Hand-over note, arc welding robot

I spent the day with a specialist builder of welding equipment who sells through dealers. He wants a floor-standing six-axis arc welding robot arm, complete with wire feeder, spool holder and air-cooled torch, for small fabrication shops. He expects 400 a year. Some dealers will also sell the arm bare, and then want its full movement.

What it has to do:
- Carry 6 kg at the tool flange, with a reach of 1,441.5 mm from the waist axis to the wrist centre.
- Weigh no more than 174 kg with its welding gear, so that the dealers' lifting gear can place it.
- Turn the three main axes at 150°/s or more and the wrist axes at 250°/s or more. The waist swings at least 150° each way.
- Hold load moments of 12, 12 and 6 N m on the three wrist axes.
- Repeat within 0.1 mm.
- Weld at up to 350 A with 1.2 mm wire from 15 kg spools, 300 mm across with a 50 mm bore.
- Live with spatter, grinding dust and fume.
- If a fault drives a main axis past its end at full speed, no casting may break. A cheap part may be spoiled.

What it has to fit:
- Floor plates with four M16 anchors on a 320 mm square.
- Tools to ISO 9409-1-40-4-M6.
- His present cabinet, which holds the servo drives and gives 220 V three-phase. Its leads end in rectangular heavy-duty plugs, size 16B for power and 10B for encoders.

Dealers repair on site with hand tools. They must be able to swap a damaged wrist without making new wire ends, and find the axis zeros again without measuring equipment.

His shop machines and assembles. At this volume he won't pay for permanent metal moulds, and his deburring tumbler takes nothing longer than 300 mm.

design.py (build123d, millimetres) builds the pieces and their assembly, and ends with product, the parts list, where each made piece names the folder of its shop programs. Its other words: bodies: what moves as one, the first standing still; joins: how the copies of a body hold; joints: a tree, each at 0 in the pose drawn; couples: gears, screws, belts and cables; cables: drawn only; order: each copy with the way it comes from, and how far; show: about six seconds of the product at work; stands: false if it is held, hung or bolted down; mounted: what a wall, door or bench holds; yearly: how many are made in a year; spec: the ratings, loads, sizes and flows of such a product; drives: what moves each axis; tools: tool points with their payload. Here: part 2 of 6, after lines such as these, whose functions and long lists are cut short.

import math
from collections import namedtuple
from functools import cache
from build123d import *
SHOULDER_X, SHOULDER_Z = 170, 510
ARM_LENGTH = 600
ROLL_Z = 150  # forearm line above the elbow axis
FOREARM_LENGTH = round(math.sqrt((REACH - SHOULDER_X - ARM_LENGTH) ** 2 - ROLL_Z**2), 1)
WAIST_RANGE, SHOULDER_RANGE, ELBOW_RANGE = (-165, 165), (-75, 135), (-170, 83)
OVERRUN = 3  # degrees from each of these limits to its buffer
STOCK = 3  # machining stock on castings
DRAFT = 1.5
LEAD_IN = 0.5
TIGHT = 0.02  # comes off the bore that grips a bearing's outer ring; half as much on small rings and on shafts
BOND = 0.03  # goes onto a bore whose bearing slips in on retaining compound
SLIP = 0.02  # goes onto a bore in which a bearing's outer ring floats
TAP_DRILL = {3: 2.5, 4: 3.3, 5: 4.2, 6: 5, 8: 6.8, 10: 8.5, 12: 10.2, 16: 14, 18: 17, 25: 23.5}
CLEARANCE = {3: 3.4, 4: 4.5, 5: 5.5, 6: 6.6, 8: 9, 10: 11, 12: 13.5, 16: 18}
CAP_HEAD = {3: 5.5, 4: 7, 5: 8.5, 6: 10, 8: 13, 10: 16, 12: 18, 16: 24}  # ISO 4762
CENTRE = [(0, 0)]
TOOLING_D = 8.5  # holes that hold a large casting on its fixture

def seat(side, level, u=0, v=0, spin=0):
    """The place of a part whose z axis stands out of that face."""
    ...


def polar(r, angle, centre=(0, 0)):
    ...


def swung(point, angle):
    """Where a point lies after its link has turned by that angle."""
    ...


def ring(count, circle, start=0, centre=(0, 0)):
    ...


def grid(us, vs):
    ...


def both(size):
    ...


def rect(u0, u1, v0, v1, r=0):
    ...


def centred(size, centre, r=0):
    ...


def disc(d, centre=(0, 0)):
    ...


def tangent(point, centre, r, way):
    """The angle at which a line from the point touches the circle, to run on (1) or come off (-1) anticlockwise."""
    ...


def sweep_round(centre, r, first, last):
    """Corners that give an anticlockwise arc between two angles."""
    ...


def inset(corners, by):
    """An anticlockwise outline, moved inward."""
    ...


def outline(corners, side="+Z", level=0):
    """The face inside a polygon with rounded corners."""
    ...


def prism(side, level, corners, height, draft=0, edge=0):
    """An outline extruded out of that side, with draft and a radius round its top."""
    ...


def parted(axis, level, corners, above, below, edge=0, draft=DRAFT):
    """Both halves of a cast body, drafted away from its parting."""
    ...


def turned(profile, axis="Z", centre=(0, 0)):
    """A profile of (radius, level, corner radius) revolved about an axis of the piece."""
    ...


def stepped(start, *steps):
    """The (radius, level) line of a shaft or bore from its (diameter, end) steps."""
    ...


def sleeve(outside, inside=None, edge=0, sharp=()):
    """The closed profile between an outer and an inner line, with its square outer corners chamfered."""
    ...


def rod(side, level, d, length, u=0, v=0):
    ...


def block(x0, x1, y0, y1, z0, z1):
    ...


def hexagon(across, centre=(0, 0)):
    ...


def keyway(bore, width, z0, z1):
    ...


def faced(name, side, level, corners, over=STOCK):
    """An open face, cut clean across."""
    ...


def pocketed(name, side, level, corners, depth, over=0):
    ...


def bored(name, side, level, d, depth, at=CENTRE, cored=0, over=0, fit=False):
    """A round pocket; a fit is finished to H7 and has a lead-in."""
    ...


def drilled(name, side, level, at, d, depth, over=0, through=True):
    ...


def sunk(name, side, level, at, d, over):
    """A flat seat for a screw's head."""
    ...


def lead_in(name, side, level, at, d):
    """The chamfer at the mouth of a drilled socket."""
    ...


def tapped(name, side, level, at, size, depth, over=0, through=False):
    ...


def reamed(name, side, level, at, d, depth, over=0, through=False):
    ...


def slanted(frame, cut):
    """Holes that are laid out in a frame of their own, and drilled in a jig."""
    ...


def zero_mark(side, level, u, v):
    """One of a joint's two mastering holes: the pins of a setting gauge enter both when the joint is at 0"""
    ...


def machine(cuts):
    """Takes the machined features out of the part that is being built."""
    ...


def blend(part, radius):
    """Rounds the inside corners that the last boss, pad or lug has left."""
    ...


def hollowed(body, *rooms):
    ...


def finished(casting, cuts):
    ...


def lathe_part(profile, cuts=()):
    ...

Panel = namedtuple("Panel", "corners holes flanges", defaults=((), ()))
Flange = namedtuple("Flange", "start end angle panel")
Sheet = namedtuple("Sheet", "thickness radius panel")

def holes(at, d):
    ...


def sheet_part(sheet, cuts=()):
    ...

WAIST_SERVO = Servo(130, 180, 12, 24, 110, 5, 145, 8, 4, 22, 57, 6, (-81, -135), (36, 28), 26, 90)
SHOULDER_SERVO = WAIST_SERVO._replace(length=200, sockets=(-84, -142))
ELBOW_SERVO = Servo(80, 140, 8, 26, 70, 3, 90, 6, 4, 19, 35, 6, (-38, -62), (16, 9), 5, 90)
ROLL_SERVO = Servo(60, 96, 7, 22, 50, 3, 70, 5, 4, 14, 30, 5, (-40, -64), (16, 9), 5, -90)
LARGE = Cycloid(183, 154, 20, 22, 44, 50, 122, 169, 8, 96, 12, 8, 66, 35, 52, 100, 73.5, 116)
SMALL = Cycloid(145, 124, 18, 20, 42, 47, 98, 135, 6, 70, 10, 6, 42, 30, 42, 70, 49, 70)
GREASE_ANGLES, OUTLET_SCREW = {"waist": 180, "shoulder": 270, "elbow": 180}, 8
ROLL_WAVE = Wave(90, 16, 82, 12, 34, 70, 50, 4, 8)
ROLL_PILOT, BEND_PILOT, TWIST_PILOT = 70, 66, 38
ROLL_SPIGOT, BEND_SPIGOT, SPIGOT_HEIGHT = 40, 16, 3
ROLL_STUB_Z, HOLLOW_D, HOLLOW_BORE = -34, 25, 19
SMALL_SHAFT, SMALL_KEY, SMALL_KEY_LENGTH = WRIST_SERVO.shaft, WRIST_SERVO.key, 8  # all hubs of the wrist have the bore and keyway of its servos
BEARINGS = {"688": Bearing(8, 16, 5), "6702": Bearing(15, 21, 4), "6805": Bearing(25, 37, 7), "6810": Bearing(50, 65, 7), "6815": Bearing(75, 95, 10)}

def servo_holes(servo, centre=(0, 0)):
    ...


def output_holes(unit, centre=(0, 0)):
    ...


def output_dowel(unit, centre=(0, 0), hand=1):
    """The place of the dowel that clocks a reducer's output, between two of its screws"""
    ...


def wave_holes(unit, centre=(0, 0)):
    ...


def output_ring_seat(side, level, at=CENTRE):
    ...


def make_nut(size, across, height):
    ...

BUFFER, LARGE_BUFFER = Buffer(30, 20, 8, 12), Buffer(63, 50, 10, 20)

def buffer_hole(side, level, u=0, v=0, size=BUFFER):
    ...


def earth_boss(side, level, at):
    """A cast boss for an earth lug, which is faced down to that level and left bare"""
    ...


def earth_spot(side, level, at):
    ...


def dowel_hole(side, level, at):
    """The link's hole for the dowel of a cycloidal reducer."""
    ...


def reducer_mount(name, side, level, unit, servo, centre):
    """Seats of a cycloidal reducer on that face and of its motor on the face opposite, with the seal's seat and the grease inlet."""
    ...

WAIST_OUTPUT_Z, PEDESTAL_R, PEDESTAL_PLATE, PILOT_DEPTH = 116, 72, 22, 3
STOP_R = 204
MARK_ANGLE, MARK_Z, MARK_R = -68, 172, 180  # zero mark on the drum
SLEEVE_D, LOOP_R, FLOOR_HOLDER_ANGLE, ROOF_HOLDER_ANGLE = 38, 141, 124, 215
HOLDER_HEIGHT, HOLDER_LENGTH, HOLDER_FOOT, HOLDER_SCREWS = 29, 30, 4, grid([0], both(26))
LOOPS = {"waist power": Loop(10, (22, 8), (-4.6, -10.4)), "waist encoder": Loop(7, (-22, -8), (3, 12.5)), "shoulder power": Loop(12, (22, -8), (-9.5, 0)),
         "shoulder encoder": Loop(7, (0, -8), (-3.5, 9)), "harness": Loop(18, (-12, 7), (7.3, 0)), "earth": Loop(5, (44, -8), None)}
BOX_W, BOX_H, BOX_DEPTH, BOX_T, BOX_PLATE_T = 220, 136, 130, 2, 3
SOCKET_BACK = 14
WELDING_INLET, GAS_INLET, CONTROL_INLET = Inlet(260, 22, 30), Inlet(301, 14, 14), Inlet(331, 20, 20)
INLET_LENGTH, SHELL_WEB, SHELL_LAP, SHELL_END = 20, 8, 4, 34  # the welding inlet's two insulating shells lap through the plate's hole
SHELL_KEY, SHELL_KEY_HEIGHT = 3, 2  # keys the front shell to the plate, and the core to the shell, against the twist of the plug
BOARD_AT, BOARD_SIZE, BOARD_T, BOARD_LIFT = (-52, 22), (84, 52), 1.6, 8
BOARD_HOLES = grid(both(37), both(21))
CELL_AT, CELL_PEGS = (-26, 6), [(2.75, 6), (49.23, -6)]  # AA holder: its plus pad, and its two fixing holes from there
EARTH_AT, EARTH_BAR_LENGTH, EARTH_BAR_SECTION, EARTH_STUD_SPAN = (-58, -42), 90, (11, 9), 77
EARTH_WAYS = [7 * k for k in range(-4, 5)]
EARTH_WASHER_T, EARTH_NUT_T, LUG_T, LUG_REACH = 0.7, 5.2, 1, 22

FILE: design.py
def make_earth_bar():
    """Each way has a cross hole for its core and a screw that clamps it; the bar's back is z = 0."""
    wide, high = EARTH_BAR_SECTION
    with BuildPart() as bar:
        add(block(*both(EARTH_BAR_LENGTH / 2), *both(wide / 2), 0, high))
        add([rod("+Z", high, 6, 4, x) for x in EARTH_WAYS])
        add([block(x - 0.5, x + 0.5, -3, 3, high + 3, high + 4) for x in EARTH_WAYS], mode=Mode.SUBTRACT)
        add([rod("+Y", -wide / 2, 5, wide, x, high / 2) for x in EARTH_WAYS], mode=Mode.SUBTRACT)
        machine([drilled("studs", "+Z", high, grid(both(EARTH_STUD_SPAN / 2), [0]), CLEARANCE[6], high)])
    return bar.part


def make_earth_lug():
    with BuildPart() as lug:
        add(prism("+Z", 0, rect(6 - LUG_REACH, 5.5, -5.5, 5.5, 5), LUG_T))
        add(rod("-X", 10 - LUG_REACH, 6, 10, 0, 3))
        add(rod("+Z", 0, 6.4, LUG_T), mode=Mode.SUBTRACT)
    return lug.part


def make_heavy_socket(socket):
    """A bulkhead housing with its insert and locking lever; the panel's outer face is z = 0."""
    (u, v), (wide, high) = (size / 2 for size in socket.cutout), (size / 2 for size in socket.screws)
    pins = 5 + 10 * int((u - 10) / 10)
    with BuildPart() as housing:
        add(prism("-Z", 0, rect(*both(wide + 5), *both(high + 5.5), 4), 4))
        add(prism("-Z", -4, rect(*both(u + 4), *both(v + 4), 4), 24))
        add(prism("+Z", 0, rect(*both(u - 1), *both(v - 1), 3), SOCKET_BACK))
        add(prism("+Z", -28, rect(*both(u), *both(v), 2), 14), mode=Mode.SUBTRACT)
        add([rod("-Z", -14, 2.5, 10, *at) for at in grid(range(-pins, pins + 1, 10), (-10, 0, 10))])
        add([block(8 - u, u - 8, y - 1.5, y + 1.5, -34, -14) for y in both(v + 5)])
        machine([drilled("screws", "+Z", 0, grid(both(wide), both(high)), CLEARANCE[4], 4)])
    return housing.part


def make_inlet(d):
    """A bulkhead coupling; its collar bears on the plate's outer face, z = 0."""
    return lathe_part(sleeve(stepped(-20, (d, -4), (d + 6, 0), (d, INLET_LENGTH)), stepped(-20, (d / 2, INLET_LENGTH)), 0.5))


def make_inlet_nut(d):
    return make_nut(d, d + 4, 4)


def shell_key(d, z0, z1, play=0):
    return block(*both(SHELL_KEY / 2 + play), -d / 2 - SHELL_KEY_HEIGHT - play, 1 - d / 2, z0, z1)


def make_welding_inlet():
    """The brass core, whose head bears in the front shell; the plate's outer face is z = 0."""
    d = WELDING_INLET.d
    with BuildPart() as core:
        revolve(outline(sleeve(stepped(-24, (d + 6, -SHELL_WEB), (d, INLET_LENGTH)), stepped(-24, (13, INLET_LENGTH)), 0.5), "+Y"), Axis.Z)
        add(shell_key(d + 6, -20, -SHELL_WEB - 1))
    return core.part


def make_front_shell():
    d, lap = WELDING_INLET.d, BOX_PLATE_T + SHELL_LAP - 0.5
    with BuildPart() as shell:
        revolve(outline(sleeve(stepped(-30, (42, 0), (WELDING_INLET.hole, lap)), stepped(-30, (d + 6.1, -SHELL_WEB), (d + 0.1, lap)), 0.5), "+Y"), Axis.Z)
        add(shell_key(WELDING_INLET.hole, 0, BOX_PLATE_T - 0.3))
        add(shell_key(d + 6, -30, -SHELL_WEB, 0.05), mode=Mode.SUBTRACT)
    return shell.part


def make_rear_shell():
    """Its cup shrouds the nut and the lead's crimp."""
    inside = stepped(BOX_PLATE_T, (WELDING_INLET.hole + 0.1, BOX_PLATE_T + SHELL_LAP), (WELDING_INLET.d + 0.1, BOX_PLATE_T + SHELL_WEB), (38, SHELL_END))
    return lathe_part(sleeve(stepped(BOX_PLATE_T, (44, SHELL_END)), inside, 0.5))


def make_battery_board():
    with BuildPart() as board:
        with BuildSketch():
            RectangleRounded(*BOARD_SIZE, 2)
            with Locations(BOARD_HOLES):
                Circle(1.6, mode=Mode.SUBTRACT)
            with Locations(CELL_AT), Locations(CELL_PEGS):
                Circle(1.32, mode=Mode.SUBTRACT)
        extrude(amount=BOARD_T)
    return board.part


# ---------------------------------------------------------------- waist gear housing and turret
WAIST_FACE_Z = WAIST_OUTPUT_Z + LARGE.out
TURRET_SEAT_Z = WAIST_FACE_Z + LARGE.gap
GEAR_FLANGE_D, GEAR_FLANGE_T = 228, 12
GEAR_SCREWS = ring(12, 210, 15)
WAIST_MOUNT = reducer_mount("waist", "-Z", WAIST_FACE_Z, LARGE, WAIST_SERVO, (0, 0))
CHAMBER_WALL = 18  # behind the grease chamber of a large reducer
GEAR_HOUSING_PROFILE = sleeve(
    stepped(WAIST_FACE_Z, (LARGE.d + 3, TURRET_SEAT_Z - GEAR_FLANGE_T), (GEAR_FLANGE_D - 0.2, TURRET_SEAT_Z)),
    stepped(WAIST_FACE_Z, (LARGE.pilot, WAIST_FACE_Z + LARGE.back + 2), (LARGE.chamber, TURRET_SEAT_Z - CHAMBER_WALL), (LARGE.seal, TURRET_SEAT_Z - WAIST_SERVO.pilot_h - 1), (WAIST_SERVO.pilot, TURRET_SEAT_Z)), 1)
GEAR_HOUSING_CUTS = [cut for cut in WAIST_MOUNT if cut.kind != "seat"] + [drilled("turret screws", "+Z", TURRET_SEAT_Z, GEAR_SCREWS, CLEARANCE[8], GEAR_FLANGE_T)]


def make_gear_housing():
    return lathe_part(GEAR_HOUSING_PROFILE, GEAR_HOUSING_CUTS)


DISC_R, DISC_BOTTOM, DISC_TOP, DISC_WALL = 183, 193, 254, 9
CHEEK_Y, CHEEK_R, CHEEK_REAR, RECESS_R = 90, 114, 70, 100
SIDE_WALL_Y, SIDE_WALL_TOP = 76, 368
DUCT_REAR, DUCT_FRONT, DUCT_Y, DUCT_BOTTOM, DUCT_TOP = -215, -100, -48, 215, 298
DUCT_HOLE, DUCT_HOLE_D, LOOP_HOLE, LOOP_HOLE_D = (-146, -2), 62, (42, 258), 48  # wide enough for the motors' plugs
NOSE_X, NOSE_Y, NOSE_Z, NOSE_TOP = 222, -26, 240, 300
NECK_SLOT = rect(28, 62, 335, 420, 12)
SHOULDER_AT = (SHOULDER_X, SHOULDER_Z)
SPOOL_PAD_Y = 92
SPOOL_SCREWS = grid((-18, -62), (282, 332))
ACCESSORY_AT = (198, 316)
# A setting pin passes through a lug into the lower arm when the shoulder is at -54, and when the elbow is at 75 degrees
SETTING_PIN, SHOULDER_SETTING, ELBOW_SETTING, SHOULDER_PIN_AT, ELBOW_PIN_AT = 10, -54, 75, (-57, 120), (121, 7)
STOP_PIN_Z, STOP_PIN_LENGTH = NOSE_Z + 1, 77
STOP_PIN_SHANK, STOP_PIN_SIZE, STOP_PIN_RELIEF, STOP_PIN_THREAD = (22, 26), 12, (9.4, 3), 13
ROOF_Z = DISC_TOP - 11
ROOF_HOLDER = Rot(0, 0, ROOF_HOLDER_ANGLE) * Pos(LOOP_R, 0, ROOF_Z) * Rot(0, 180, 0)
HOSE_PAD_Y, HOSE_PAD_Z = -186, 222  # a third holder leads the welding lines round with the turret
HOSE_HOLDER = seat("-Y", HOSE_PAD_Y, 0, HOSE_PAD_Z, spin=-90)
HUB_R, HEAD_R = 92, 78  # of the lower arm
ARM_TAPER = math.degrees(math.asin((HUB_R - HEAD_R) / ARM_LENGTH))
# The shoulder's forward stop is a shoe on a strut from the disc. Its large buffer meets the middle of the arm's front edge
FRONT_STOP_LEVER, FRONT_STOP_Y, LUG_ROOT, SHOE_Y = 150, -109, 1, -146
SHOE_HALF, SHOE_T, STRUT_HALF, STRUT_LENGTH = 40, 24, 15, 100
FRONT_STOP = (Pos(SHOULDER_X, 0, SHOULDER_Z) * Rot(0, SHOULDER_RANGE[1] + OVERRUN - ARM_TAPER, 0)
              * Pos(HUB_R + LARGE_BUFFER.height + FRONT_STOP_Y * math.tan(math.radians(DRAFT)), 0, FRONT_STOP_LEVER))
SHOE = [(0, -SHOE_HALF, 6), (SHOE_T, -SHOE_HALF, 10), (SHOE_T, -STRUT_HALF, 10), (STRUT_LENGTH, -STRUT_HALF, 6),
        (STRUT_LENGTH, STRUT_HALF, 6), (SHOE_T, STRUT_HALF, 10), (SHOE_T, SHOE_HALF, 10), (0, SHOE_HALF, 6)]
FRONT_BUFFER_SEAT = FRONT_STOP * Pos(0, LUG_ROOT) * Rot(0, -90, 0) * Rot(DRAFT, 0, 0) * Pos(0, FRONT_STOP_Y - LUG_ROOT)
# A second large buffer is the rear stop. It leans on the head of a rib that runs up from the shoe; its place is taken from the shoulder's axis, before the lean
REAR_BUFFER, REAR_BUFFER_Y, REAR_LEAN, LUG_HEIGHT = (33, -125), -44, 36, 67
LUG_REAR, LUG_FRONT, LUG_FOOT, LUG_SEAT = -46, -17, -230, (31, -36)
SHOULDER_LUG = [(LUG_REAR, LUG_FOOT, 5), (LUG_FRONT, LUG_FOOT, 5), (LUG_FRONT, -102, 5),
                *((*swung((REAR_BUFFER[0], REAR_BUFFER[1] + end), REAR_LEAN), 5) for end in LUG_SEAT), (LUG_REAR, -180, 30)]
REAR_BUFFER_SEAT = (Pos(SHOULDER_X, LUG_ROOT, SHOULDER_Z) * Rot(0, REAR_LEAN, 0) * Pos(REAR_BUFFER[0], 0, REAR_BUFFER[1])
                    * Rot(0, -90, 0) * Rot(DRAFT, 0, 0) * Pos(0, REAR_BUFFER_Y - LUG_ROOT, 0))
SHOULDER_BUFFERS = [FRONT_BUFFER_SEAT, REAR_BUFFER_SEAT]
MOTOR_WELL = [(69, 69, 20), (-86, 69, 40), (-86, -86, 62), (69, -86, 40)]
KNEE = (258, 335, 70)
CHEEK = [(NOSE_X, NOSE_Z, 8), (NOSE_X, 272, 30), KNEE, *sweep_round(SHOULDER_AT, CHEEK_R, tangent(KNEE, SHOULDER_AT, CHEEK_R, 1), 95),
         (*polar(CHEEK_R / math.cos(math.radians(7)), 102, SHOULDER_AT), 8), (122, 648, 12), (97, 644, 12), (95, 600, 20), (CHEEK_REAR, 570, 30), (CHEEK_REAR, SIDE_WALL_TOP, 8), (-70, SIDE_WALL_TOP, 20), (-140, DUCT_TOP, 20),
         (DUCT_REAR, DUCT_TOP, 10), (DUCT_REAR, DUCT_BOTTOM, 10), (130, DUCT_BOTTOM, 10), (150, NOSE_Z, 10)]
TURRET_CUTS = [
    faced("shoulder reducer face", "-Y", 0, disc(LARGE.d + 14, SHOULDER_AT)),
    bored("shoulder motor face", "+Y", LARGE.gap, 2 * RECESS_R - 16, 0, [SHOULDER_AT], LARGE.seal - 2 * STOCK, STOCK),
    *reducer_mount("shoulder", "-Y", 0, LARGE, SHOULDER_SERVO, SHOULDER_AT),
    faced("spool bracket pad", "+Y", SPOOL_PAD_Y, rect(-80, 0, 264, 350)),
    tapped("spool bracket screws", "+Y", SPOOL_PAD_Y, SPOOL_SCREWS, 6, SPOOL_PAD_Y - SIDE_WALL_Y, through=True),
    tapped("accessory hole", "+Y", CHEEK_Y, [ACCESSORY_AT], 10, 10, through=True),
    reamed("setting pin", "+Y", CHEEK_Y, [(SHOULDER_X + SHOULDER_PIN_AT[0], SHOULDER_Z + SHOULDER_PIN_AT[1])], SETTING_PIN, CHEEK_Y, through=True),
    bored("gear housing pilot", "-Z", TURRET_SEAT_Z - PILOT_DEPTH, GEAR_FLANGE_D, PILOT_DEPTH, cored=130, fit=True),
    tapped("gear housing screws", "-Z", TURRET_SEAT_Z, GEAR_SCREWS, 8, 15),
    sunk("stop pin seat", "-Z", STOP_PIN_Z, [(STOP_R, 0)], 28, 4),
    sunk("stop pin socket", "-Z", STOP_PIN_Z + STOP_PIN_SHANK[1] + 1, [(STOP_R, 0)], STOP_PIN_SHANK[0], STOP_PIN_SHANK[1] + 1),
    lead_in("stop pin socket", "-Z", STOP_PIN_Z, [(STOP_R, 0)], STOP_PIN_SHANK[0]),
    tapped("stop pin", "-Z", STOP_PIN_Z + STOP_PIN_SHANK[1] + 1, [(STOP_R, 0)], STOP_PIN_SIZE, STOP_PIN_RELIEF[1] + STOP_PIN_THREAD + 2)]
TURRET_JIG = [*(slanted(place, buffer_hole("+Z", 0, size=LARGE_BUFFER)) for place in SHOULDER_BUFFERS),
              *(slanted(place, tapped("holder screws", "+Z", 0, HOLDER_SCREWS, 6, 15, through=True)) for place in (ROOF_HOLDER, HOSE_HOLDER)),
              slanted(Rot(0, 0, MARK_ANGLE + 90), zero_mark("+X", DISC_R, 0, DISC_BOTTOM + 9))]


@cache
def turret_body(bay=True):
    """The turret's outside; its pattern has the bay filled."""
    recess_depth = CHEEK_Y - LARGE.gap - 2
    with BuildPart() as turret:
        add(prism("+Y", 0, CHEEK, CHEEK_Y, DRAFT, 4))
        if bay:
            add(turret_bay(), mode=Mode.SUBTRACT)
        add(turned([(0, DISC_BOTTOM), (DISC_R, DISC_BOTTOM, 3), (DISC_R, DISC_TOP - 2, 12), (40, DISC_TOP + 5), (0, DISC_TOP + 5)]))
        add(prism("-Y", 0, rect(DUCT_REAR, DUCT_FRONT, DUCT_BOTTOM, DUCT_TOP, 10), -DUCT_Y, DRAFT, 5))
        add(prism("-Y", 0, rect(150, NOSE_X, NOSE_Z, NOSE_TOP, 8), -NOSE_Y, DRAFT, 4))
        blend(turret, 5)
        add([prism("-Y", LUG_ROOT, [(SHOULDER_X + x, SHOULDER_Z + z, r) for x, z, r in SHOULDER_LUG], LUG_HEIGHT, DRAFT, 1),
             prism("-Y", LUG_ROOT, SHOE, LUG_ROOT - SHOE_Y, DRAFT, 3).moved(FRONT_STOP)])
        blend(turret, 2)
        add(prism("-Y", 14 - DISC_R, centred((76, 28), (0, HOSE_PAD_Z), 8), 14 - DISC_R - HOSE_PAD_Y, 5))
        blend(turret, 3)
        add(prism("-Y", 0, disc(LARGE.d + 10, SHOULDER_AT), STOCK, 5))
        add(prism("+Y", CHEEK_Y - 5, rect(-78, -2, 266, 348, 8), SPOOL_PAD_Y + 7 - CHEEK_Y, 5))
        add(prism("+Y", DISC_R - 14, rect(-25, 55, 208, 236, 13), 16, 6, 1.5).moved(Rot(0, 0, -12)))  # plinth on the rim
        blend(turret, 5)
        add(prism("+Y", DISC_R - 10, disc(26, (-12, 222)), 13, 6, 1.5))  # boss beside it
        blend(turret, 2)
        add(prism("-Y", CHEEK_Y + 1, disc(2 * RECESS_R, SHOULDER_AT), recess_depth + 1, 5, 4), mode=Mode.SUBTRACT)
        add(prism("-Y", CHEEK_Y + 1, rect(30, SHOULDER_X, SHOULDER_Z - 62, SHOULDER_Z + 62, 10), recess_depth + 1, 5, 4), mode=Mode.SUBTRACT)
    return turret.part


def turret_bay(beyond=1):
    """The open room behind the side wall, where the waist motor stands."""
    top, front = SIDE_WALL_TOP + 12, CHEEK_REAR + 4
    return prism("+Y", -beyond, [(DUCT_FRONT, 236), (front, 236), (front, top, 3), (-150, top), (-150, DUCT_TOP + 2), (DUCT_FRONT, DUCT_TOP + 2, 10)], SIDE_WALL_Y + beyond)


@cache
def turret_hollow():
    """The room under the disc, in the cable duct and in the neck, with their windows."""
    roof, skirt, wall = ROOF_Z, DISC_R - DISC_WALL, DISC_WALL
    pad = TURRET_SEAT_Z - PILOT_DEPTH
    with BuildPart() as room:
        add(turned([(0, DISC_BOTTOM - 30), (skirt, DISC_BOTTOM - 30), (skirt, roof, 8), (GEAR_FLANGE_D / 2 + 10, roof, 5), (GEAR_FLANGE_D / 2 + 6, pad, 3), (0, pad)]))
        add(prism("+Z", pad - 1, MOTOR_WELL, 45))
        add(prism("+Z", DUCT_BOTTOM + wall, rect(DUCT_REAR + wall, -118, DUCT_Y + wall, SIDE_WALL_Y - 4, 8), DUCT_TOP - DUCT_BOTTOM - 2 * wall, 0, 5))
        add(rod("+Z", DUCT_TOP - 20, DUCT_HOLE_D, 45, *DUCT_HOLE))
        add(rod("-X", DUCT_REAR + 20, LOOP_HOLE_D, 45, *LOOP_HOLE))
        add(prism("+Y", wall, [(CHEEK_REAR + 4 + wall, 268, 8), (205, 280, 8), (246, 340, 50), (254, 426, 8), (215, 400, 60), (125, 400, 60), (CHEEK_REAR + 4 + wall, 426, 8)], CHEEK_Y - 2 * wall, 0, 5))
        add(prism("+Z", roof - 8, rect(126, 156, 16, 66, 10), 50))
        add(prism("+X", 235, NECK_SLOT, 65))
    return room.part


def shoulder_chamber(beyond=0):
    """The cored room of the shoulder reducer and its seal."""
    floor, pilot, hole = LARGE.back + 2 - STOCK, LARGE.pilot / 2 - STOCK, LARGE.seal / 2 - STOCK
    return turned([(0, -STOCK - 1 - beyond), (pilot, -STOCK - 1 - beyond), (pilot, floor, 2), (LARGE.chamber / 2, floor, 2), (LARGE.chamber / 2, LARGE.gap - CHAMBER_WALL, 5),
                   (hole, LARGE.gap - CHAMBER_WALL), (hole, LARGE.gap + STOCK + beyond), (0, LARGE.gap + STOCK + beyond)], "Y", SHOULDER_AT)


@cache
def turret_casting():
    return hollowed(turret_body(), turret_hollow(), shoulder_chamber())


def make_turret():
    return finished(turret_casting(), TURRET_CUTS + TURRET_JIG)


# The plain shank takes the bending in its socket, 480 MPa at the drive's peak torque, and the thread only keeps the pin in.
# A run-on at full speed crushes the buffer and bends the pin; both are then renewed.
STOP_PIN_NECK, STOP_PIN_COLLAR = STOP_PIN_SHANK[1] + STOP_PIN_RELIEF[1], 26
STOP_PIN_STEPS = stepped(-20, (STOP_PIN_COLLAR, 0), (STOP_PIN_SHANK[0] - 0.1, STOP_PIN_SHANK[1]), (STOP_PIN_RELIEF[0], STOP_PIN_NECK), (STOP_PIN_SIZE, STOP_PIN_NECK + STOP_PIN_THREAD))
STOP_PIN_PROFILE = sleeve([(7, -STOP_PIN_LENGTH), (10.5, -20), *STOP_PIN_STEPS], edge=0.8, sharp=[(STOP_PIN_COLLAR / 2, 0), (STOP_PIN_SIZE / 2, STOP_PIN_NECK)])
STOP_PIN_CUTS = [faced("spanner flat", side, level, rect(-14, 14, -22, 1)) for side, level in (("+Y", 12), ("-Y", -12))]


def make_stop_pin():
    return lathe_part(STOP_PIN_PROFILE, STOP_PIN_CUTS)


# ---------------------------------------------------------------- lower arm
ARM_INNER, ARM_PARTING, ARM_OUTER, ARM_WALL = -70, -114, -148, 10
HUB_PLATE, HEAD_PLATE = 24, 18
ELBOW_FACE_Y = -57
HUB_Y, HEAD_Y = -LARGE.out, ELBOW_FACE_Y - SMALL.out
ELBOW_AT = (0, ARM_LENGTH)
WAIST_LOW, WAIST_HIGH = (-30, 175, 260), (-27, 478, 120)  # the hollow rear edge
ARM_OUTLINE = [*sweep_round((0, 0), HUB_R, tangent(WAIST_LOW, (0, 0), HUB_R, 1), ARM_TAPER),
               *sweep_round(ELBOW_AT, HEAD_R, ARM_TAPER, tangent(WAIST_HIGH, ELBOW_AT, HEAD_R, -1)), WAIST_HIGH, WAIST_LOW]
INNER_WINDOWS = [rect(-2, 50, z - 38, z + 38, 20) for z in (226, 398)]
OUTER_WINDOWS = [rect(x - 21, x + 21, z - 45, z + 45, 20) for x, z in ((45, 150), (51, 425))]
CLAMP_LEVELS, CLAMP_X, CLAMP_SPAN, CLAMP_Y = (240, 335), 24, 68, ARM_OUTER - 2
CLAMP_SCREWS = grid((CLAMP_X - CLAMP_SPAN / 2, CLAMP_X + CLAMP_SPAN / 2), CLAMP_LEVELS)
CLIP_X, CLIP_LEVELS, CLIP_TAB, CLIP_WALL, CLIP_REACH = 52, (88, 500), 2, 2.5, 18  # hold the harness off the edges of the windows
# The upper clip sits further back and leans to the rear, so that the harness's loop bends on 3.5 diameters or more over the elbow's whole range
UPPER_CLIP_X, UPPER_CLIP_LEAN = 38, 15
CLIPS = [((CLIP_X, CLIP_LEVELS[0]), 0), ((UPPER_CLIP_X, CLIP_LEVELS[1]), UPPER_CLIP_LEAN)]
CLIP_SCREWS = [polar(CLIP_REACH, 180 + lean, at) for at, lean in CLIPS]
ARM_BOND_AT, ARM_BOND_Y = (4, 90), ARM_OUTER - 1
ARM_LUG_Y, BAND_PAD_Y = -32, -64
# An ear behind the hub meets the shoulder's rear buffer, and is laid out as it stands then, before the buffer's lean
EAR_FACE, EAR_Y = REAR_BUFFER[0] - LARGE_BUFFER.height + 3.7, -13
ARM_EAR = [(EAR_FACE, -157, 6), (EAR_FACE, -50, 6), (-40, -36, 10), (-92, -82, 20), (-38, -153, 12)]
# Its root runs into the hub's boss, and its end is trimmed to a ring that passes between the reducer's rim and the waist motor
EAR_RING = [(40, ARM_OUTER), (170, ARM_OUTER), (170, -58), (143, -24, 10), (142, EAR_Y), (97, EAR_Y), (96, HUB_Y, 12), (40, HUB_Y)]
ARM_PINS = [swung(SHOULDER_PIN_AT, -SHOULDER_SETTING), tuple(a + b for a, b in zip(ELBOW_AT, swung(ELBOW_PIN_AT, ELBOW_SETTING)))]
ARM_CUTS = [
    faced("shoulder face", "+Y", HUB_Y + PILOT_DEPTH, disc(2 * HUB_R - 30)),
    bored("shoulder output pilot", "+Y", HUB_Y + PILOT_DEPTH, LARGE.out_d, PILOT_DEPTH, fit=True),
    bored("elbow face", "+Y", HEAD_Y + PILOT_DEPTH, SMALL.pilot + 6, 0, [ELBOW_AT], over=STOCK + 1),
    bored("elbow output pilot", "+Y", HEAD_Y + PILOT_DEPTH, SMALL.out_d, PILOT_DEPTH, [ELBOW_AT], fit=True),
    output_ring_seat("+Y", HUB_Y),
    output_ring_seat("+Y", HEAD_Y, [ELBOW_AT]),
    dowel_hole("+Y", HUB_Y, output_dowel(LARGE)),
    dowel_hole("+Y", HEAD_Y, output_dowel(SMALL, ELBOW_AT)),
    *(reamed("setting pin", "+Y", y, [at], SETTING_PIN, 10) for y, at in zip((ARM_LUG_Y, BAND_PAD_Y), ARM_PINS)),
    earth_spot("-Y", ARM_BOND_Y, ARM_BOND_AT),
    tapped("earth screw", "-Y", ARM_BOND_Y, [ARM_BOND_AT], 6, 12),
    bored("shoulder screw seats", "-Y", HUB_Y - HUB_PLATE, 2 * HUB_R - 60, 0, over=STOCK),
    bored("elbow screw seats", "-Y", HEAD_Y - HEAD_PLATE, 2 * HEAD_R - 64, 0, [ELBOW_AT], over=STOCK),
    *(pocketed("clamp pad", "-Y", CLAMP_Y, rect(CLAMP_X - 46, CLAMP_X + 46, z - 14, z + 14, 6), 0, STOCK) for z in CLAMP_LEVELS),
    pocketed("front pad", "-Y", ARM_PARTING - 21, rect(HUB_R - 1, HUB_R + 19, 378, 452, 10), 41)]
ARM_TOOLING = [(10, 202), (38, 208), (8, 420)]
ARM_JIG = [drilled("tooling holes", "-Y", ARM_OUTER, ARM_TOOLING, TOOLING_D, ARM_WALL),
           drilled("shoulder output screws", "+Y", HUB_Y, output_holes(LARGE), CLEARANCE[12], HUB_PLATE + 2, PILOT_DEPTH + STOCK),
           drilled("elbow output screws", "+Y", HEAD_Y, output_holes(SMALL, ELBOW_AT), CLEARANCE[10], HEAD_PLATE + 2, PILOT_DEPTH + STOCK),
           *(cut for y, plate, at in ((HUB_Y, HUB_PLATE, CENTRE), (HEAD_Y, HEAD_PLATE, [ELBOW_AT])) for cut in (
               drilled("grease outlet", "+Y", y, at, TAP_DRILL[OUTLET_SCREW], plate + 2, PILOT_DEPTH + STOCK), tapped("outlet screw", "-Y", y - plate, at, OUTLET_SCREW, 11, 2))),
           tapped("clip screws", "-Y", ARM_OUTER, CLIP_SCREWS, 5, 10),
           tapped("clamp screws", "-Y", CLAMP_Y, CLAMP_SCREWS, 5, ARM_WALL + 2, 2, through=True)]


@cache
def arm_body():
    step = HEAD_Y + 1
    with BuildPart() as arm:
        add(prism("+Y", ARM_PARTING, ARM_OUTLINE, ARM_INNER - ARM_PARTING, 2, 12))
        add(prism("-Y", ARM_PARTING, ARM_OUTLINE, ARM_PARTING - ARM_OUTER, 2, 11))
        add(prism("+Y", ARM_PARTING, rect(-38, 78, 455, 492, 8), ARM_INNER + 3 - ARM_PARTING, 2, 4))  # band under the head
        blend(arm, 3)
        add(prism("+Y", ARM_INNER - 2, rect(24, 52, 466, 494, 4), BAND_PAD_Y + 2 - ARM_INNER, 5))  # pad on the band
        add(parted("Y", ARM_PARTING, rect(70, 92, 388, 442, 6), 18, 20, 3))  # pad on the front edge
        blend(arm, 5)
        add(turned([(0, step), (102, step, 8), (110, -40), (0, -40)], "Y", ELBOW_AT), mode=Mode.SUBTRACT)
        add(prism("+Y", step - 2, disc(SMALL.pilot, ELBOW_AT), 2 + PILOT_DEPTH + STOCK - 1, 5))
        add(turned([(0, ARM_INNER - 5), (79, ARM_INNER - 5), (79, ARM_INNER), (74, ARM_INNER, 4), (71, HUB_Y + PILOT_DEPTH + STOCK), (0, HUB_Y + PILOT_DEPTH + STOCK)], "Y"))
        add(prism("+Y", ARM_INNER - 8, [(38, 108, 5), (76, 96, 5), (68, 146, 6)], ARM_LUG_Y + 8 - ARM_INNER, 3, 2.5))  # lug beside the hub
        blend(arm, 5)
        ear = [(*swung((x, z), REAR_LEAN + OVERRUN - SHOULDER_RANGE[0]), r) for x, z, r in ARM_EAR]
        add([half & turned(EAR_RING, "Y") for half in parted("Y", ARM_PARTING, ear, EAR_Y - 0.5 - ARM_PARTING, 20, 2, 2)])
        blend(arm, 3)
        add([prism("-Y", ARM_OUTER + 6, rect(CLAMP_X - 42, CLAMP_X + 42, z - 12, z + 12, 6), 10, 4) for z in CLAMP_LEVELS])
        blend(arm, 3)
        add(earth_boss("-Y", ARM_BOND_Y, ARM_BOND_AT))
        add(screw_well(ELBOW_AT, HEAD_R - 18, HEAD_Y - HEAD_PLATE), mode=Mode.SUBTRACT)
    return arm.part


def screw_well(centre=(0, 0), r=HUB_R - 15, seat_y=HUB_Y - HUB_PLATE):
    """The recess in which a circle of output screws lies; the shoulder's, if no other is named."""
    return prism("+Y", ARM_OUTER, disc(2 * r, centre), seat_y - 2 - ARM_OUTER, 3, 6)

@cache
def arm_hollow(beyond=6):
    inside = [(-42, 98, 8), (70, 98, 8), (70, 484, 8), (-17, 484, 8), (-20, 180, 260)]  # the front wall thickens toward the hub, where the forward stop meets it
    with BuildPart() as room:
        add(parted("Y", ARM_PARTING, inside, ARM_INNER - ARM_WALL - ARM_PARTING, ARM_PARTING - ARM_OUTER - ARM_WALL, 5, 2))
        add([prism("+Y", ARM_INNER - 20, window, 20 + beyond, 2) for window in INNER_WINDOWS])
        add([prism("-Y", ARM_OUTER + 20, window, 20 + beyond, 2) for window in OUTER_WINDOWS])
    return room.part


@cache
def arm_casting():
    return hollowed(arm_body(), arm_hollow(), screw_well())


def make_lower_arm():
    return finished(arm_casting(), ARM_JIG + ARM_CUTS)


CLAMP_T, CLAMP_CROWN, CLAMP_WIDTH, CLAMP_HEIGHT = 1.5, 23, 18, 23.5
Hose = namedtuple("Hose", "d x lay")  # a welding line's diameter, its place in the clamps, and its place in the tied bundle
HOSES = {"current": Hose(18, -12.5, (-5.5, 0)), "gas": Hose(10, 3.5, (7.5, 5.5)), "control": Hose(9, 15.5, (7.5, -5))}
BUNDLE_D = 28  # as a tie squeezes it


def clamp_sheet():
    """A saddle over the three welding hoses; drawn upside down, its crown on z = 0."""
    t, crown, width, half = CLAMP_T, CLAMP_CROWN, CLAMP_WIDTH, CLAMP_WIDTH / 2
    rise = CLAMP_HEIGHT - 4 * t
    foot = Panel([(0, 0), (width, 0), (width, 14, 4), (0, 14, 4)], holes([(half, CLAMP_SPAN / 2 - crown - 3 * t)], CLEARANCE[5]))
    leg = Panel(rect(0, width, 0, rise), (), [Flange((0, rise), (width, rise), -90, foot)])
    return Sheet(t, t, Panel(rect(*both(crown), *both(half)), (), [Flange((crown, half), (crown, -half), 90, leg), Flange((-crown, -half), (-crown, half), 90, leg)]))


def make_hose_insert():
    """The rubber block that the saddle squeezes onto the hoses, with a lip at each side of it."""
    half, middle = CLAMP_WIDTH / 2, (CLAMP_HEIGHT + CLAMP_T) / 2
    with BuildPart() as insert:
        add(prism("+Y", -half - 2, rect(*both(CLAMP_CROWN + CLAMP_T), CLAMP_T - 0.5, CLAMP_HEIGHT, 2), CLAMP_WIDTH + 4))
        add([block(*both(CLAMP_CROWN - 1), y - 1, y + 1, 0, CLAMP_T) for y in both(half + 1)])
        add([rod("+Y", -half - 2, hose.d, CLAMP_WIDTH + 4, hose.x, middle) for hose in HOSES.values()], mode=Mode.SUBTRACT)
    return insert.part


def make_harness_clip():
    """A cushioned clip, DIN 3016; the cable runs along y, and the tab lies on z = 0."""
    d = LOOPS["harness"].d
    middle = d / 2 + CLIP_WALL
    with BuildPart() as clip:
        add(rod("+Y", -6, 2 * middle, 12, 0, middle))
        add(prism("+Z", 0, [(-CLIP_REACH - 6, -6, 5), (-1, -6), (-1, 6), (-CLIP_REACH - 6, 6, 5)], CLIP_TAB))
        add([rod("+Y", -6, d, 12, 0, middle), rod("+Z", 0, CLEARANCE[5], CLIP_TAB, -CLIP_REACH)], mode=Mode.SUBTRACT)
    return clip.part


def make_cable_tie():
    with BuildPart() as tie:
        revolve(outline(rect(BUNDLE_D / 2, BUNDLE_D / 2 + 1.3, -2.4, 2.4), "+Y"), Axis.Z)
        add(prism("-X", -BUNDLE_D / 2 - 0.5, centred((8, 8), (0, 0)), 5.5))
    return tie.part


def make_hose_clamp():
    return sheet_part(clamp_sheet())


# ---------------------------------------------------------------- elbow housing and its covers
HOUSING_Y, HOUSING_R, HOUSING_TOP, HOUSING_FRONT, HOUSING_REAR, HOUSING_WALL = 55, 80, 208, 104, -88, 7
ELBOW_MOTOR_Y = ELBOW_FACE_Y + SMALL.gap
NOSE_R, NOSE_END = 57, 290
ROLL_AT = (0, ROLL_Z)
ROLL_FACE_X, ROLL_WEB = 240, 14
BULKHEAD_X, BULKHEAD_T, BULKHEAD_Y, ROLL_MOTOR_Z = -24, 12, 41, 92
LINK_PLATE_SCREWS = grid([BULKHEAD_X + BULKHEAD_T / 2], (140, 178))  # in the bulkhead's edge
ROLL_PLATE_SCREWS = grid(both(25), (ROLL_MOTOR_Z - 38, ROLL_MOTOR_Z + 38))
# A fixed tube shields the roll drive shaft from the leads. It is bonded into a boss on the bulkhead, with its collar under the shaft's bearing
SHIELD_D, SHIELD_BORE, SHIELD_COLLAR, SHIELD_END, SHIELD_BOSS_D, SHIELD_BOSS_X = 34, 32, 2, 130, 44, 2
REAR_X, REAR_WINDOW, REAR_PLATE = -89, rect(-35, 35, 44, 184, 8), rect(-49, 49, 33, 195, 6)
REAR_SCREWS = grid(both(41), (44, 114, 184))
HATCH_Z, HATCH_WINDOW, HATCH_PLATE = 90, rect(162, 224, -23, 23, 10), rect(146, 280, -38, 38, 8)
HATCH_SCREWS = grid((154, 213, 272), both(31))
SHELF_SCREWS = grid((-56, 24), (148, 186))
HARNESS_AT, HARNESS_D = (72, 171), 25
# A block on the arm's side of the housing carries the elbow's two buffers, which meet the arm's rear and front edges
BLOCK_REAR, BLOCK_LOW, BLOCK_Y, BLOCK_SEAT_Y, ELBOW_BUFFER_Y = 43, 93, -112, -77, -96
BLOCK_OUTLINE = [(BLOCK_REAR, BLOCK_LOW, 3), (124, BLOCK_LOW, 2), (124, 114, 8), (82, 144, 8), (BLOCK_REAR, 144, 2)]
BLOCK_SCREWS, BLOCK_DOWELS = [(56, 104), (86, 104), (75, 130)], [(55, 133), (89, 119)]
GLAND_THREAD, GLAND_HEIGHT = 11, 28
CHIN, NAPE = (HOUSING_FRONT, 70, 60), (HOUSING_REAR, 26, 60)
HOUSING_OUTLINE = [*sweep_round((0, 0), HOUSING_R, tangent(NAPE, (0, 0), HOUSING_R, 1), tangent(CHIN, (0, 0), HOUSING_R, -1)), CHIN, (HOUSING_FRONT, HOUSING_TOP, 16), (HOUSING_REAR, HOUSING_TOP, 20), NAPE]
COVER_R, COVER_CHIN, COVER_NAPE = HOUSING_R - 4, (91, 38, 40), (-83, 30, 60)
COVER_OUTLINE = [*sweep_round((0, 0), COVER_R, tangent(COVER_NAPE, (0, 0), COVER_R, 1), tangent(COVER_CHIN, (0, 0), COVER_R, -1)), COVER_CHIN, (98, 110, 100), (98, 203, 16), (-83, 203, 16), COVER_NAPE]
COVER_SCREWS = [(88, 193), (-73, 193), (-76, 105), (91, 110), (79, 26), polar(70, 300), polar(70, 230)]
COVER_TOP_Y, BULGE_Y, COVER_WALL, COVER_SEAT_Y = 76, 133, 4, 63
BULGE = [(-66, -63, 64), (64, -63, 62), (64, 66, 58), (-79, 66, 24)]
CAP_SCREWS = ring(6, 105, 30, ROLL_AT)
NOSE_BEARING, SHAFT_BEARING = BEARINGS["6815"], BEARINGS["6805"]
# The roll reducer alone locates the forearm: the nose bearing's outer ring floats in a greased slip seat, between its floor and the cap's spigot
NOSE_FLOAT, CAP_SPIGOT = 0.4, 3
NOSE_BEARING_X = NOSE_END - CAP_SPIGOT - NOSE_FLOAT - NOSE_BEARING.width
NOSE_SEAT_X = NOSE_BEARING_X - NOSE_FLOAT
SHIELD_X = BULKHEAD_X + SHAFT_BEARING.width + SHIELD_COLLAR
ELBOW_MOUNT = reducer_mount("elbow", "-Y", ELBOW_FACE_Y, SMALL, ELBOW_SERVO, (0, 0))
HOUSING_CUTS = [
    faced("cover face", "+Y", HOUSING_Y, rect(HOUSING_REAR - 6, HOUSING_FRONT + 1, -HOUSING_R - 2, HOUSING_TOP + 2)),
    tapped("cover screws", "+Y", HOUSING_Y, COVER_SCREWS, 4, 9),
    pocketed("elbow motor face", "+Y", ELBOW_MOTOR_Y, rect(*both(42), *both(42), 10), 0, STOCK),
    sunk("grease nipple seat", "+Y", ELBOW_MOTOR_Y, [polar(SMALL.grease, GREASE_ANGLES["elbow"])], 16, STOCK),
    faced("elbow reducer face", "-Y", ELBOW_FACE_Y, disc(SMALL.d + 12)),
    *ELBOW_MOUNT[:4],
    pocketed("stop block seat", "-Y", ELBOW_FACE_Y, rect(BLOCK_REAR - 5, 101, BLOCK_LOW - 5, 149, 8), 0, STOCK),
    tapped("stop block screws", "-Y", ELBOW_FACE_Y, BLOCK_SCREWS, 6, 12, through=True),
    reamed("stop block dowels", "-Y", ELBOW_FACE_Y, BLOCK_DOWELS, 6, 12, through=True),
    tapped("harness gland", "-Y", ELBOW_FACE_Y, [HARNESS_AT], HARNESS_D, 11, through=True),
    faced("nose face", "+X", NOSE_END, disc(2 * NOSE_R + 4, ROLL_AT)),
    bored("forearm bearing seat", "+X", NOSE_END, NOSE_BEARING.d + SLIP, NOSE_END - NOSE_SEAT_X, [ROLL_AT], 84, fit=True),
    bored("roll reducer room", "+X", NOSE_SEAT_X, ROLL_WAVE.d + 1, NOSE_SEAT_X - ROLL_FACE_X, [ROLL_AT], 62),
    bored("roll reducer pilot", "+X", ROLL_FACE_X, ROLL_PILOT, ROLL_WEB + 1, [ROLL_AT], 62, fit=True),
    tapped("nose cap screws", "+X", NOSE_END, CAP_SCREWS, 4, 10),
    faced("rear cover face", "-X", REAR_X, rect(-54, 54, 28, 200), 4),
    tapped("rear cover screws", "-X", REAR_X, REAR_SCREWS, 4, 12, through=True),
    pocketed("motor plate seat", "-X", BULKHEAD_X, rect(-33.5, 33.5, 45, 174, 8), 0, 42),
    bored("drive shaft bearing seat", "-X", BULKHEAD_X, SHAFT_BEARING.d + BOND, SHIELD_X - BULKHEAD_X, [ROLL_AT], fit=True),
    bored("shaft shield seat", "-X", SHIELD_X, SHIELD_D, SHIELD_BOSS_X - SHIELD_X + 1, [ROLL_AT]),
    faced("hatch face", "-Z", HATCH_Z, rect(142, 290, -46, 46), 4),
    tapped("hatch screws", "-Z", HATCH_Z, HATCH_SCREWS, 4, 8)]
HOUSING_DEEP_HOLES = [*ELBOW_MOUNT[4:], tapped("roll reducer screws", "+X", ROLL_FACE_X, wave_holes(ROLL_WAVE, ROLL_AT), 3, 8),
                      tapped("motor plate screws", "-X", BULKHEAD_X, ROLL_PLATE_SCREWS, 4, 8.2), tapped("plug bracket screws", "+Y", BULKHEAD_Y, LINK_PLATE_SCREWS, 4, 10),
                      reamed("setting pin", "+Y", 46, [ELBOW_PIN_AT], SETTING_PIN, 59, through=True)]
HOUSING_TOOLING = [(116, 62), ELBOW_PIN_AT]  # in the gusset's boss and in the lug
HOUSING_JIG = [drilled("tooling holes", "+Y", 46, HOUSING_TOOLING, TOOLING_D, 77), tapped("shelf screws", "-Y", ELBOW_FACE_Y, SHELF_SCREWS, 6, 11, through=True)]


@cache
def housing_body():
    with BuildPart() as housing:
        add(prism("+Y", 0, HOUSING_OUTLINE, HOUSING_Y + 2, DRAFT, 4))
        add(prism("-Y", 0, HOUSING_OUTLINE, HOUSING_Y, DRAFT, 7))
        add(turned([(0, 96), (NOSE_R - 5, 96), (NOSE_R - 4, 106, 10), (NOSE_R + 4, 122, 20), (NOSE_R, NOSE_END + STOCK), (0, NOSE_END + STOCK)], "X", ROLL_AT))
        blend(housing, 8)
        add(parted("Y", 0, rect(80, 128, 160, HOUSING_TOP - 0.5, 3), 30, 30, 10))  # carries the housing's top line on into the nose
        add(parted("Y", 0, rect(REAR_X - 3.5, -78, 31, 197, 3), 51, 51, 0, 1))
        add(parted("Y", 0, rect(144, 282, HATCH_Z - 3.5, 125, 3), 40, 40, 0, 1))
        add(prism("-Y", 4 - HOUSING_Y, disc(SMALL.d + 8), -ELBOW_FACE_Y + STOCK + 4 - HOUSING_Y, 5))
        add(prism("-Y", 4 - HOUSING_Y, rect(-67, 92, 127, 197, 10), -ELBOW_FACE_Y + 4 - HOUSING_Y, 5))
        add(prism("-Y", 4 - HOUSING_Y, rect(BLOCK_REAR - 2, 97, BLOCK_LOW - 2, 146, 6), -ELBOW_FACE_Y + STOCK + 4 - HOUSING_Y, 5))
        add(parted("Y", 0, [(70, -2, 4), (132, -6, 6), (134, 16, 6), (80, 36, 4)], 46, 12, 3))  # lug under the nose
        blend(housing, 5)
        add(parted("Y", 0, [(90, 38, 6), (132, 44, 16), (140, 100, 6), (90, 100, 6)], 34, 14, 4))  # gusset under the nose
        add(prism("+Y", 28, disc(26, HOUSING_TOOLING[0]), 14, 6, 4))
        blend(housing, 3)
    return housing.part


@cache
def housing_hollow(beyond=6):
    floor, hole = 9 - HOUSING_Y, SMALL.seal / 2 - STOCK
    pilot_floor, pad = ELBOW_FACE_Y + SMALL.back + 2 - STOCK, ELBOW_MOTOR_Y + 2
    slot = rect(-33, HOUSING_Y + 20, ROLL_MOTOR_Z - 33, ROLL_MOTOR_Z + 33, 5)
    with BuildPart() as room:
        add(prism("+Y", floor, inset(HOUSING_OUTLINE, HOUSING_WALL + 1), HOUSING_Y - 11 - floor))
        add(prism("+Y", HOUSING_Y - 13, inset(COVER_OUTLINE, 12), 13 + beyond))
        add(turned([(0, floor - 1), (78, floor - 1), (77, -33, 4), (59, -31.5, 3), (55, pad, 2), (0, pad)], "Y"), mode=Mode.SUBTRACT)
        add(block(BULKHEAD_X - 2, BULKHEAD_X + BULKHEAD_T, floor - 1, BULKHEAD_Y, 44, HOUSING_TOP).cut(prism("+X", BULKHEAD_X - 5, slot, 25)), mode=Mode.SUBTRACT)
        add(prism("+X", BULKHEAD_X, disc(SHIELD_BOSS_D + 2, ROLL_AT), SHIELD_BOSS_X - BULKHEAD_X, 2, 2), mode=Mode.SUBTRACT)
        add(turned([(0, 85), (44, 85), (44, 112), (NOSE_R - HOUSING_WALL, 124), (NOSE_R - HOUSING_WALL, ROLL_FACE_X - ROLL_WEB, 4), (31, ROLL_FACE_X - ROLL_WEB), (31, ROLL_FACE_X + STOCK),
                    (42, ROLL_FACE_X + STOCK, 2), (42, NOSE_END + beyond), (0, NOSE_END + beyond)], "X", ROLL_AT))
        add(prism("-X", -70, REAR_WINDOW, -REAR_X - 70 + beyond))
        add(prism("-Z", 120, HATCH_WINDOW, 120 - HATCH_Z + beyond))
        add(turned([(0, ELBOW_FACE_Y - beyond), (SMALL.pilot / 2 - STOCK, ELBOW_FACE_Y - beyond), (SMALL.pilot / 2 - STOCK, pilot_floor, 2), (SMALL.chamber / 2, pilot_floor, 2), (SMALL.chamber / 2, ELBOW_MOTOR_Y - 13, 3),
                    (hole, ELBOW_MOTOR_Y - 13), (hole, 0), (0, 0)], "Y"))
    return room.part


@cache
def housing_casting():
    return hollowed(housing_body(), housing_hollow())


def make_elbow_housing():
    return finished(housing_casting(), HOUSING_JIG + HOUSING_CUTS + HOUSING_DEEP_HOLES)


BLOCK_BUFFERS = [buffer_hole("-X", BLOCK_REAR, ELBOW_BUFFER_Y, 127), buffer_hole("-Z", BLOCK_LOW, 107, ELBOW_BUFFER_Y)]
BLOCK_DOWEL_HOLES = reamed("dowels", "+Y", ELBOW_FACE_Y, BLOCK_DOWELS, 6, 11)
BLOCK_CUTS = [BLOCK_DOWEL_HOLES, drilled("screws", "+Y", ELBOW_FACE_Y, BLOCK_SCREWS, CLEARANCE[6], ELBOW_FACE_Y - BLOCK_SEAT_Y),
              sunk("screw heads", "-Y", BLOCK_SEAT_Y, BLOCK_SCREWS, 11, BLOCK_SEAT_Y - BLOCK_Y)]


def make_elbow_stop_block():
    with BuildPart() as stop:
        add(prism("+Y", BLOCK_Y, BLOCK_OUTLINE, ELBOW_FACE_Y - BLOCK_Y))
        machine(BLOCK_CUTS + BLOCK_BUFFERS)
    return stop.part


ELBOW_COVER_CUTS = [
    faced("joint face", "-Y", HOUSING_Y, rect(-86, 101, -86, 206), 2),
    sunk("screw heads", "+Y", COVER_SEAT_Y, COVER_SCREWS, 8, COVER_TOP_Y - COVER_SEAT_Y + 1),
    drilled("screws", "-Y", HOUSING_Y, COVER_SCREWS, CLEARANCE[4], COVER_SEAT_Y - HOUSING_Y)]


COVER_RIM, COVER_BOSS = HOUSING_Y - 2, 20


def elbow_cover_room():
    with BuildPart() as room:
        add(prism("+Y", COVER_RIM, inset(COVER_OUTLINE, COVER_WALL), COVER_TOP_Y - COVER_WALL - COVER_RIM, 3, 6))
        for x, z in COVER_SCREWS:  # each boss stands out from the wall beside its screw
            outward = math.degrees(math.atan2(z - min(max(z, 0), 110), x))
            add(prism("-Y", COVER_TOP_Y, disc(COVER_BOSS, polar(COVER_BOSS / 2 - 7, outward, (x, z))), COVER_TOP_Y - COVER_RIM + 1, 2), mode=Mode.SUBTRACT)
        add(prism("+Y", COVER_RIM, inset(BULGE, COVER_WALL), BULGE_Y - COVER_WALL - COVER_RIM, 8, 4).split(Plane.ZX.offset(COVER_TOP_Y - 2 * COVER_WALL)))
    return room.part


def elbow_cover_body():
    with BuildPart() as cover:
        add(prism("+Y", COVER_RIM, COVER_OUTLINE, COVER_TOP_Y - COVER_RIM, 3, 9))
        add(prism("+Y", COVER_RIM, BULGE, BULGE_Y - COVER_RIM, 8, 7))
        blend(cover, 5)
    return cover.part


def elbow_cover_casting():
    return hollowed(elbow_cover_body(), elbow_cover_room())


def make_elbow_cover():
    return finished(elbow_cover_casting(), ELBOW_COVER_CUTS)


PLATE_T = 3
REAR_SHEET = Sheet(PLATE_T, 0, Panel(REAR_PLATE, holes(REAR_SCREWS, CLEARANCE[4])))
HATCH_SHEET = Sheet(PLATE_T, 0, Panel(HATCH_PLATE, holes(HATCH_SCREWS, CLEARANCE[4])))


def make_rear_cover():
    return sheet_part(REAR_SHEET)


def make_nose_hatch():
    return sheet_part(HATCH_SHEET)


def make_harness_gland():
    """The housing's outer face is z = 0."""
    with BuildPart() as gland:
        revolve(outline([(0, -GLAND_THREAD), (HARNESS_D / 2, -GLAND_THREAD), (HARNESS_D / 2, GLAND_HEIGHT, 4), (0, GLAND_HEIGHT)], "+Y"), Axis.Z)
        add([prism("+Z", level, hexagon(29), height) for level, height in ((0, 5), (9, 13))])
        add(rod("+Z", -GLAND_THREAD, LOOPS["harness"].d, GLAND_THREAD + GLAND_HEIGHT), mode=Mode.SUBTRACT)
    return gland.part


# ---------------------------------------------------------------- belts and pulleys, HTD 3M
BELT_PITCH, BELT_BACK, PITCH_LINE, GROOVE_D, GROOVE_DEPTH = 3, 1.2, 0.38, 2, 1.2
EASE_D, EASE_DEPTH = 3, 0.6
PULLEY_FLANGE = 1
Pulley = namedtuple("Pulley", "teeth bore width hub_d hub key screw")  # a hub without a key is a clamp
ROLL_MOTOR_PULLEY = Pulley(30, ROLL_SERVO.shaft, 11, 24, 9, ROLL_SERVO.key, 4)
ROLL_PULLEY = Pulley(48, HOLLOW_D, 11, 42, 10, 0, 4)
WRIST_PULLEY = Pulley(25, SMALL_SHAFT, 7.5, 18, 5, SMALL_KEY, 3)
PULLEY_Y, ROLL_PULLEY_X = 64.5, -41  # where the teeth begin
PULLEY_SEAT = (PULLEY_Y - PULLEY_FLANGE - WRIST_PULLEY.hub, PULLEY_Y + WRIST_PULLEY.width + PULLEY_FLANGE)
PULLEY_KEY_Y = sum(PULLEY_SEAT) / 2
SLIT, PINCH_SEAT = 1.2, 5


def pulley_r(pulley):
    return pulley.teeth * BELT_PITCH / (2 * math.pi) - PITCH_LINE


def hub_middle(pulley):
    return -PULLEY_FLANGE - pulley.hub / 2


def pinch_at(bore, size, level):
    """The place of a clamp hub's screw, which comes from -y and crosses the slit on +x."""
    return [(bore / 2 + size / 2 + 2.5, level)]


def pinch_cuts(bore, size, level):
    at = pinch_at(bore, size, level)
    return [sunk("screw head", "-Y", -PINCH_SEAT, at, CAP_HEAD[size] + 0.5, bore), drilled("screw", "-Y", -PINCH_SEAT, at, CLEARANCE[size], PINCH_SEAT),
            tapped("screw", "-Y", SLIT / 2, at, size, 3 * size, through=True)]


def pulley_cuts(pulley):
    if not pulley.key:
        return pinch_cuts(pulley.bore, pulley.screw, hub_middle(pulley))
    return [tapped("set screw", "+Y", pulley.hub_d / 2, [(0, hub_middle(pulley))], pulley.screw, (pulley.hub_d - pulley.bore) / 2 + 0.5, through=True)]


def make_pulley(pulley, nose=0):
    """The teeth run from z = 0 to the width, between two flanges. The hub lies below, and its nose reaches a bearing's inner ring."""
    d, hub_end, end = 2 * pulley_r(pulley), -PULLEY_FLANGE - pulley.hub, pulley.width + PULLEY_FLANGE
    start = min(-nose, hub_end)
    steps = [(pulley.bore + 3.6, hub_end)] * bool(nose) + [(pulley.hub_d, -PULLEY_FLANGE), (d + 4, 0), (d, pulley.width), (d + 4, end)]
    with BuildPart() as part:
        revolve(outline(sleeve(stepped(start, *steps), stepped(start, (pulley.bore, end)), 0.3), "+Y"), Axis.Z)
        with BuildSketch():
            for size, depth in ((EASE_D, EASE_DEPTH), (GROOVE_D, GROOVE_DEPTH)):
                with PolarLocations((d + size) / 2 - depth, pulley.teeth):
                    Circle(size / 2)
        extrude(amount=pulley.width, mode=Mode.SUBTRACT)
        add(keyway(pulley.bore, pulley.key, start, end) if pulley.key else block(0, d, *both(SLIT / 2), start, -PULLEY_FLANGE), mode=Mode.SUBTRACT)
        machine(pulley_cuts(pulley))
    return part.part


def make_belt(driven, driver, distance, width):
    """The belt's back, round the driven pulley at the origin and the driver on -x."""
    r0, r1 = pulley_r(driven), pulley_r(driver)
    wrap = 90 + math.degrees(math.asin((r0 - r1) / distance))
    inside = [*sweep_round((0, 0), r0, -wrap, wrap), *sweep_round((-distance, 0), r1, wrap, -wrap)]
    with BuildPart() as belt:
        add(prism("+Z", (driven.width - width) / 2, inset(inside, -BELT_BACK), width))
        add(prism("+Z", 0, inside, driven.width), mode=Mode.SUBTRACT)
    return belt.part


def slot(centre, width, travel, along):
    u, v = (travel + width / 2, width / 2) if along == "u" else (width / 2, travel + width / 2)
    return rect(centre[0] - u, centre[0] + u, centre[1] - v, centre[1] + v, width / 2)


# ---------------------------------------------------------------- roll drive and forearm tube
ROLL_PLATE_T = 5
ROLL_PLATE_SLOTS = [(y, z - ROLL_MOTOR_Z) for y, z in ROLL_PLATE_SCREWS]
ROLL_PLATE = Sheet(ROLL_PLATE_T, 0, Panel([(-32, -45, 8), (32, -45, 8), (32, 46, 3), (18, 46, 3), (12, 38, 3), (-12, 38, 3), (-18, 46, 3), (-32, 46, 3)],
                                          [disc(ROLL_SERVO.pilot + 0.3), *(slot(at, 5, 1, "v") for at in ROLL_PLATE_SLOTS)]))
ROLL_PLATE_CUTS = [tapped("motor screws", "+Z", ROLL_PLATE_T, servo_holes(ROLL_SERVO), ROLL_SERVO.screw, ROLL_PLATE_T, through=True)]
GUIDE_BEARING = BEARINGS["6702"]  # centres the guide tube's free end in the shaft
# A disc coupling takes up the error between the shaft's bearing and the reducer; its rear screw is reached through the hatch
COUPLING_D, COUPLING_HUB, COUPLING_DISCS, COUPLING_SCREW = 56, 18, 8, 5
COUPLING_X = ROLL_FACE_X + ROLL_STUB_Z - COUPLING_DISCS / 2
COUPLING_HUBS = both((COUPLING_DISCS + COUPLING_HUB) / 2)
COUPLING_CUTS = [cut for level in COUPLING_HUBS for cut in pinch_cuts(HOLLOW_D, COUPLING_SCREW, level)]
SHAFT_REAR, SHAFT_FRONT, SHAFT_D = ROLL_PULLEY_X - ROLL_PULLEY.width - PULLEY_FLANGE, COUPLING_X - COUPLING_DISCS / 2, 28
DRIVE_SHAFT_PROFILE = sleeve(stepped(SHAFT_REAR, (HOLLOW_D - 0.02, BULKHEAD_X), (HOLLOW_D + TIGHT / 2, BULKHEAD_X + SHAFT_BEARING.width), (SHAFT_D, SHAFT_FRONT - COUPLING_HUB - 2), (HOLLOW_D - 0.02, SHAFT_FRONT)),
                             stepped(SHAFT_REAR, (GUIDE_BEARING.d - TIGHT / 2, SHAFT_REAR + GUIDE_BEARING.width), (HOLLOW_BORE, SHAFT_FRONT)), LEAD_IN)
SHIELD_PROFILE = sleeve(stepped(SHIELD_X - SHIELD_COLLAR, (SHAFT_BEARING.d - 0.2, SHIELD_X), (SHIELD_D - 0.1, SHIELD_END)), stepped(SHIELD_X - SHIELD_COLLAR, (SHIELD_BORE, SHIELD_END)), 0.3)
TUBE_D, TUBE_BORE, TUBE_WEB, SEAL_TRACK_D = 86, 58, 8, 80
WEAR_WALL, WEAR_WIDTH = 0.3, 15  # the forearm seal's lip runs on a hardened sleeve
TUBE_REAR, CAP_END, FORK_REAR = ROLL_FACE_X + ROLL_WAVE.out, 310, -206
TUBE_FRONT = FOREARM_LENGTH + FORK_REAR
TUBE_FLANGE_D, TUBE_FLANGE_T, TUBE_FLANGE_FLAT, FORK_CIRCLE = 116, 10, 44, 100  # behind the fork and its covers
# The guide tube keeps the wrist leads off the fast shaft. Both ends are turned; the rear shoulder stands 1 mm off its bearing, which only centres it
GUIDE_D, GUIDE_BODY_D, GUIDE_BORE, GUIDE_REAR = GUIDE_BEARING.bore, 16, 13, SHAFT_REAR - 5
GUIDE_BODY = (SHAFT_REAR + GUIDE_BEARING.width + 1, TUBE_REAR - SPIGOT_HEIGHT)
GUIDE_PROFILE = sleeve(stepped(GUIDE_REAR, (GUIDE_D - TIGHT, GUIDE_BODY[0]), (GUIDE_BODY_D, GUIDE_BODY[1]), (GUIDE_D, TUBE_REAR + TUBE_WEB)),
                       stepped(GUIDE_REAR, (GUIDE_BORE, TUBE_REAR + TUBE_WEB)), 0.3, grid([GUIDE_BODY_D / 2], GUIDE_BODY))
FORK_SCREWS, FORK_DOWEL_AT = [polar(FORK_CIRCLE / 2, side + angle) for side in (0, 180) for angle in (-30, 0, 30)], [polar(FORK_CIRCLE / 2, 195)]
TUBE_END = TUBE_FRONT + PILOT_DEPTH - LEAD_IN
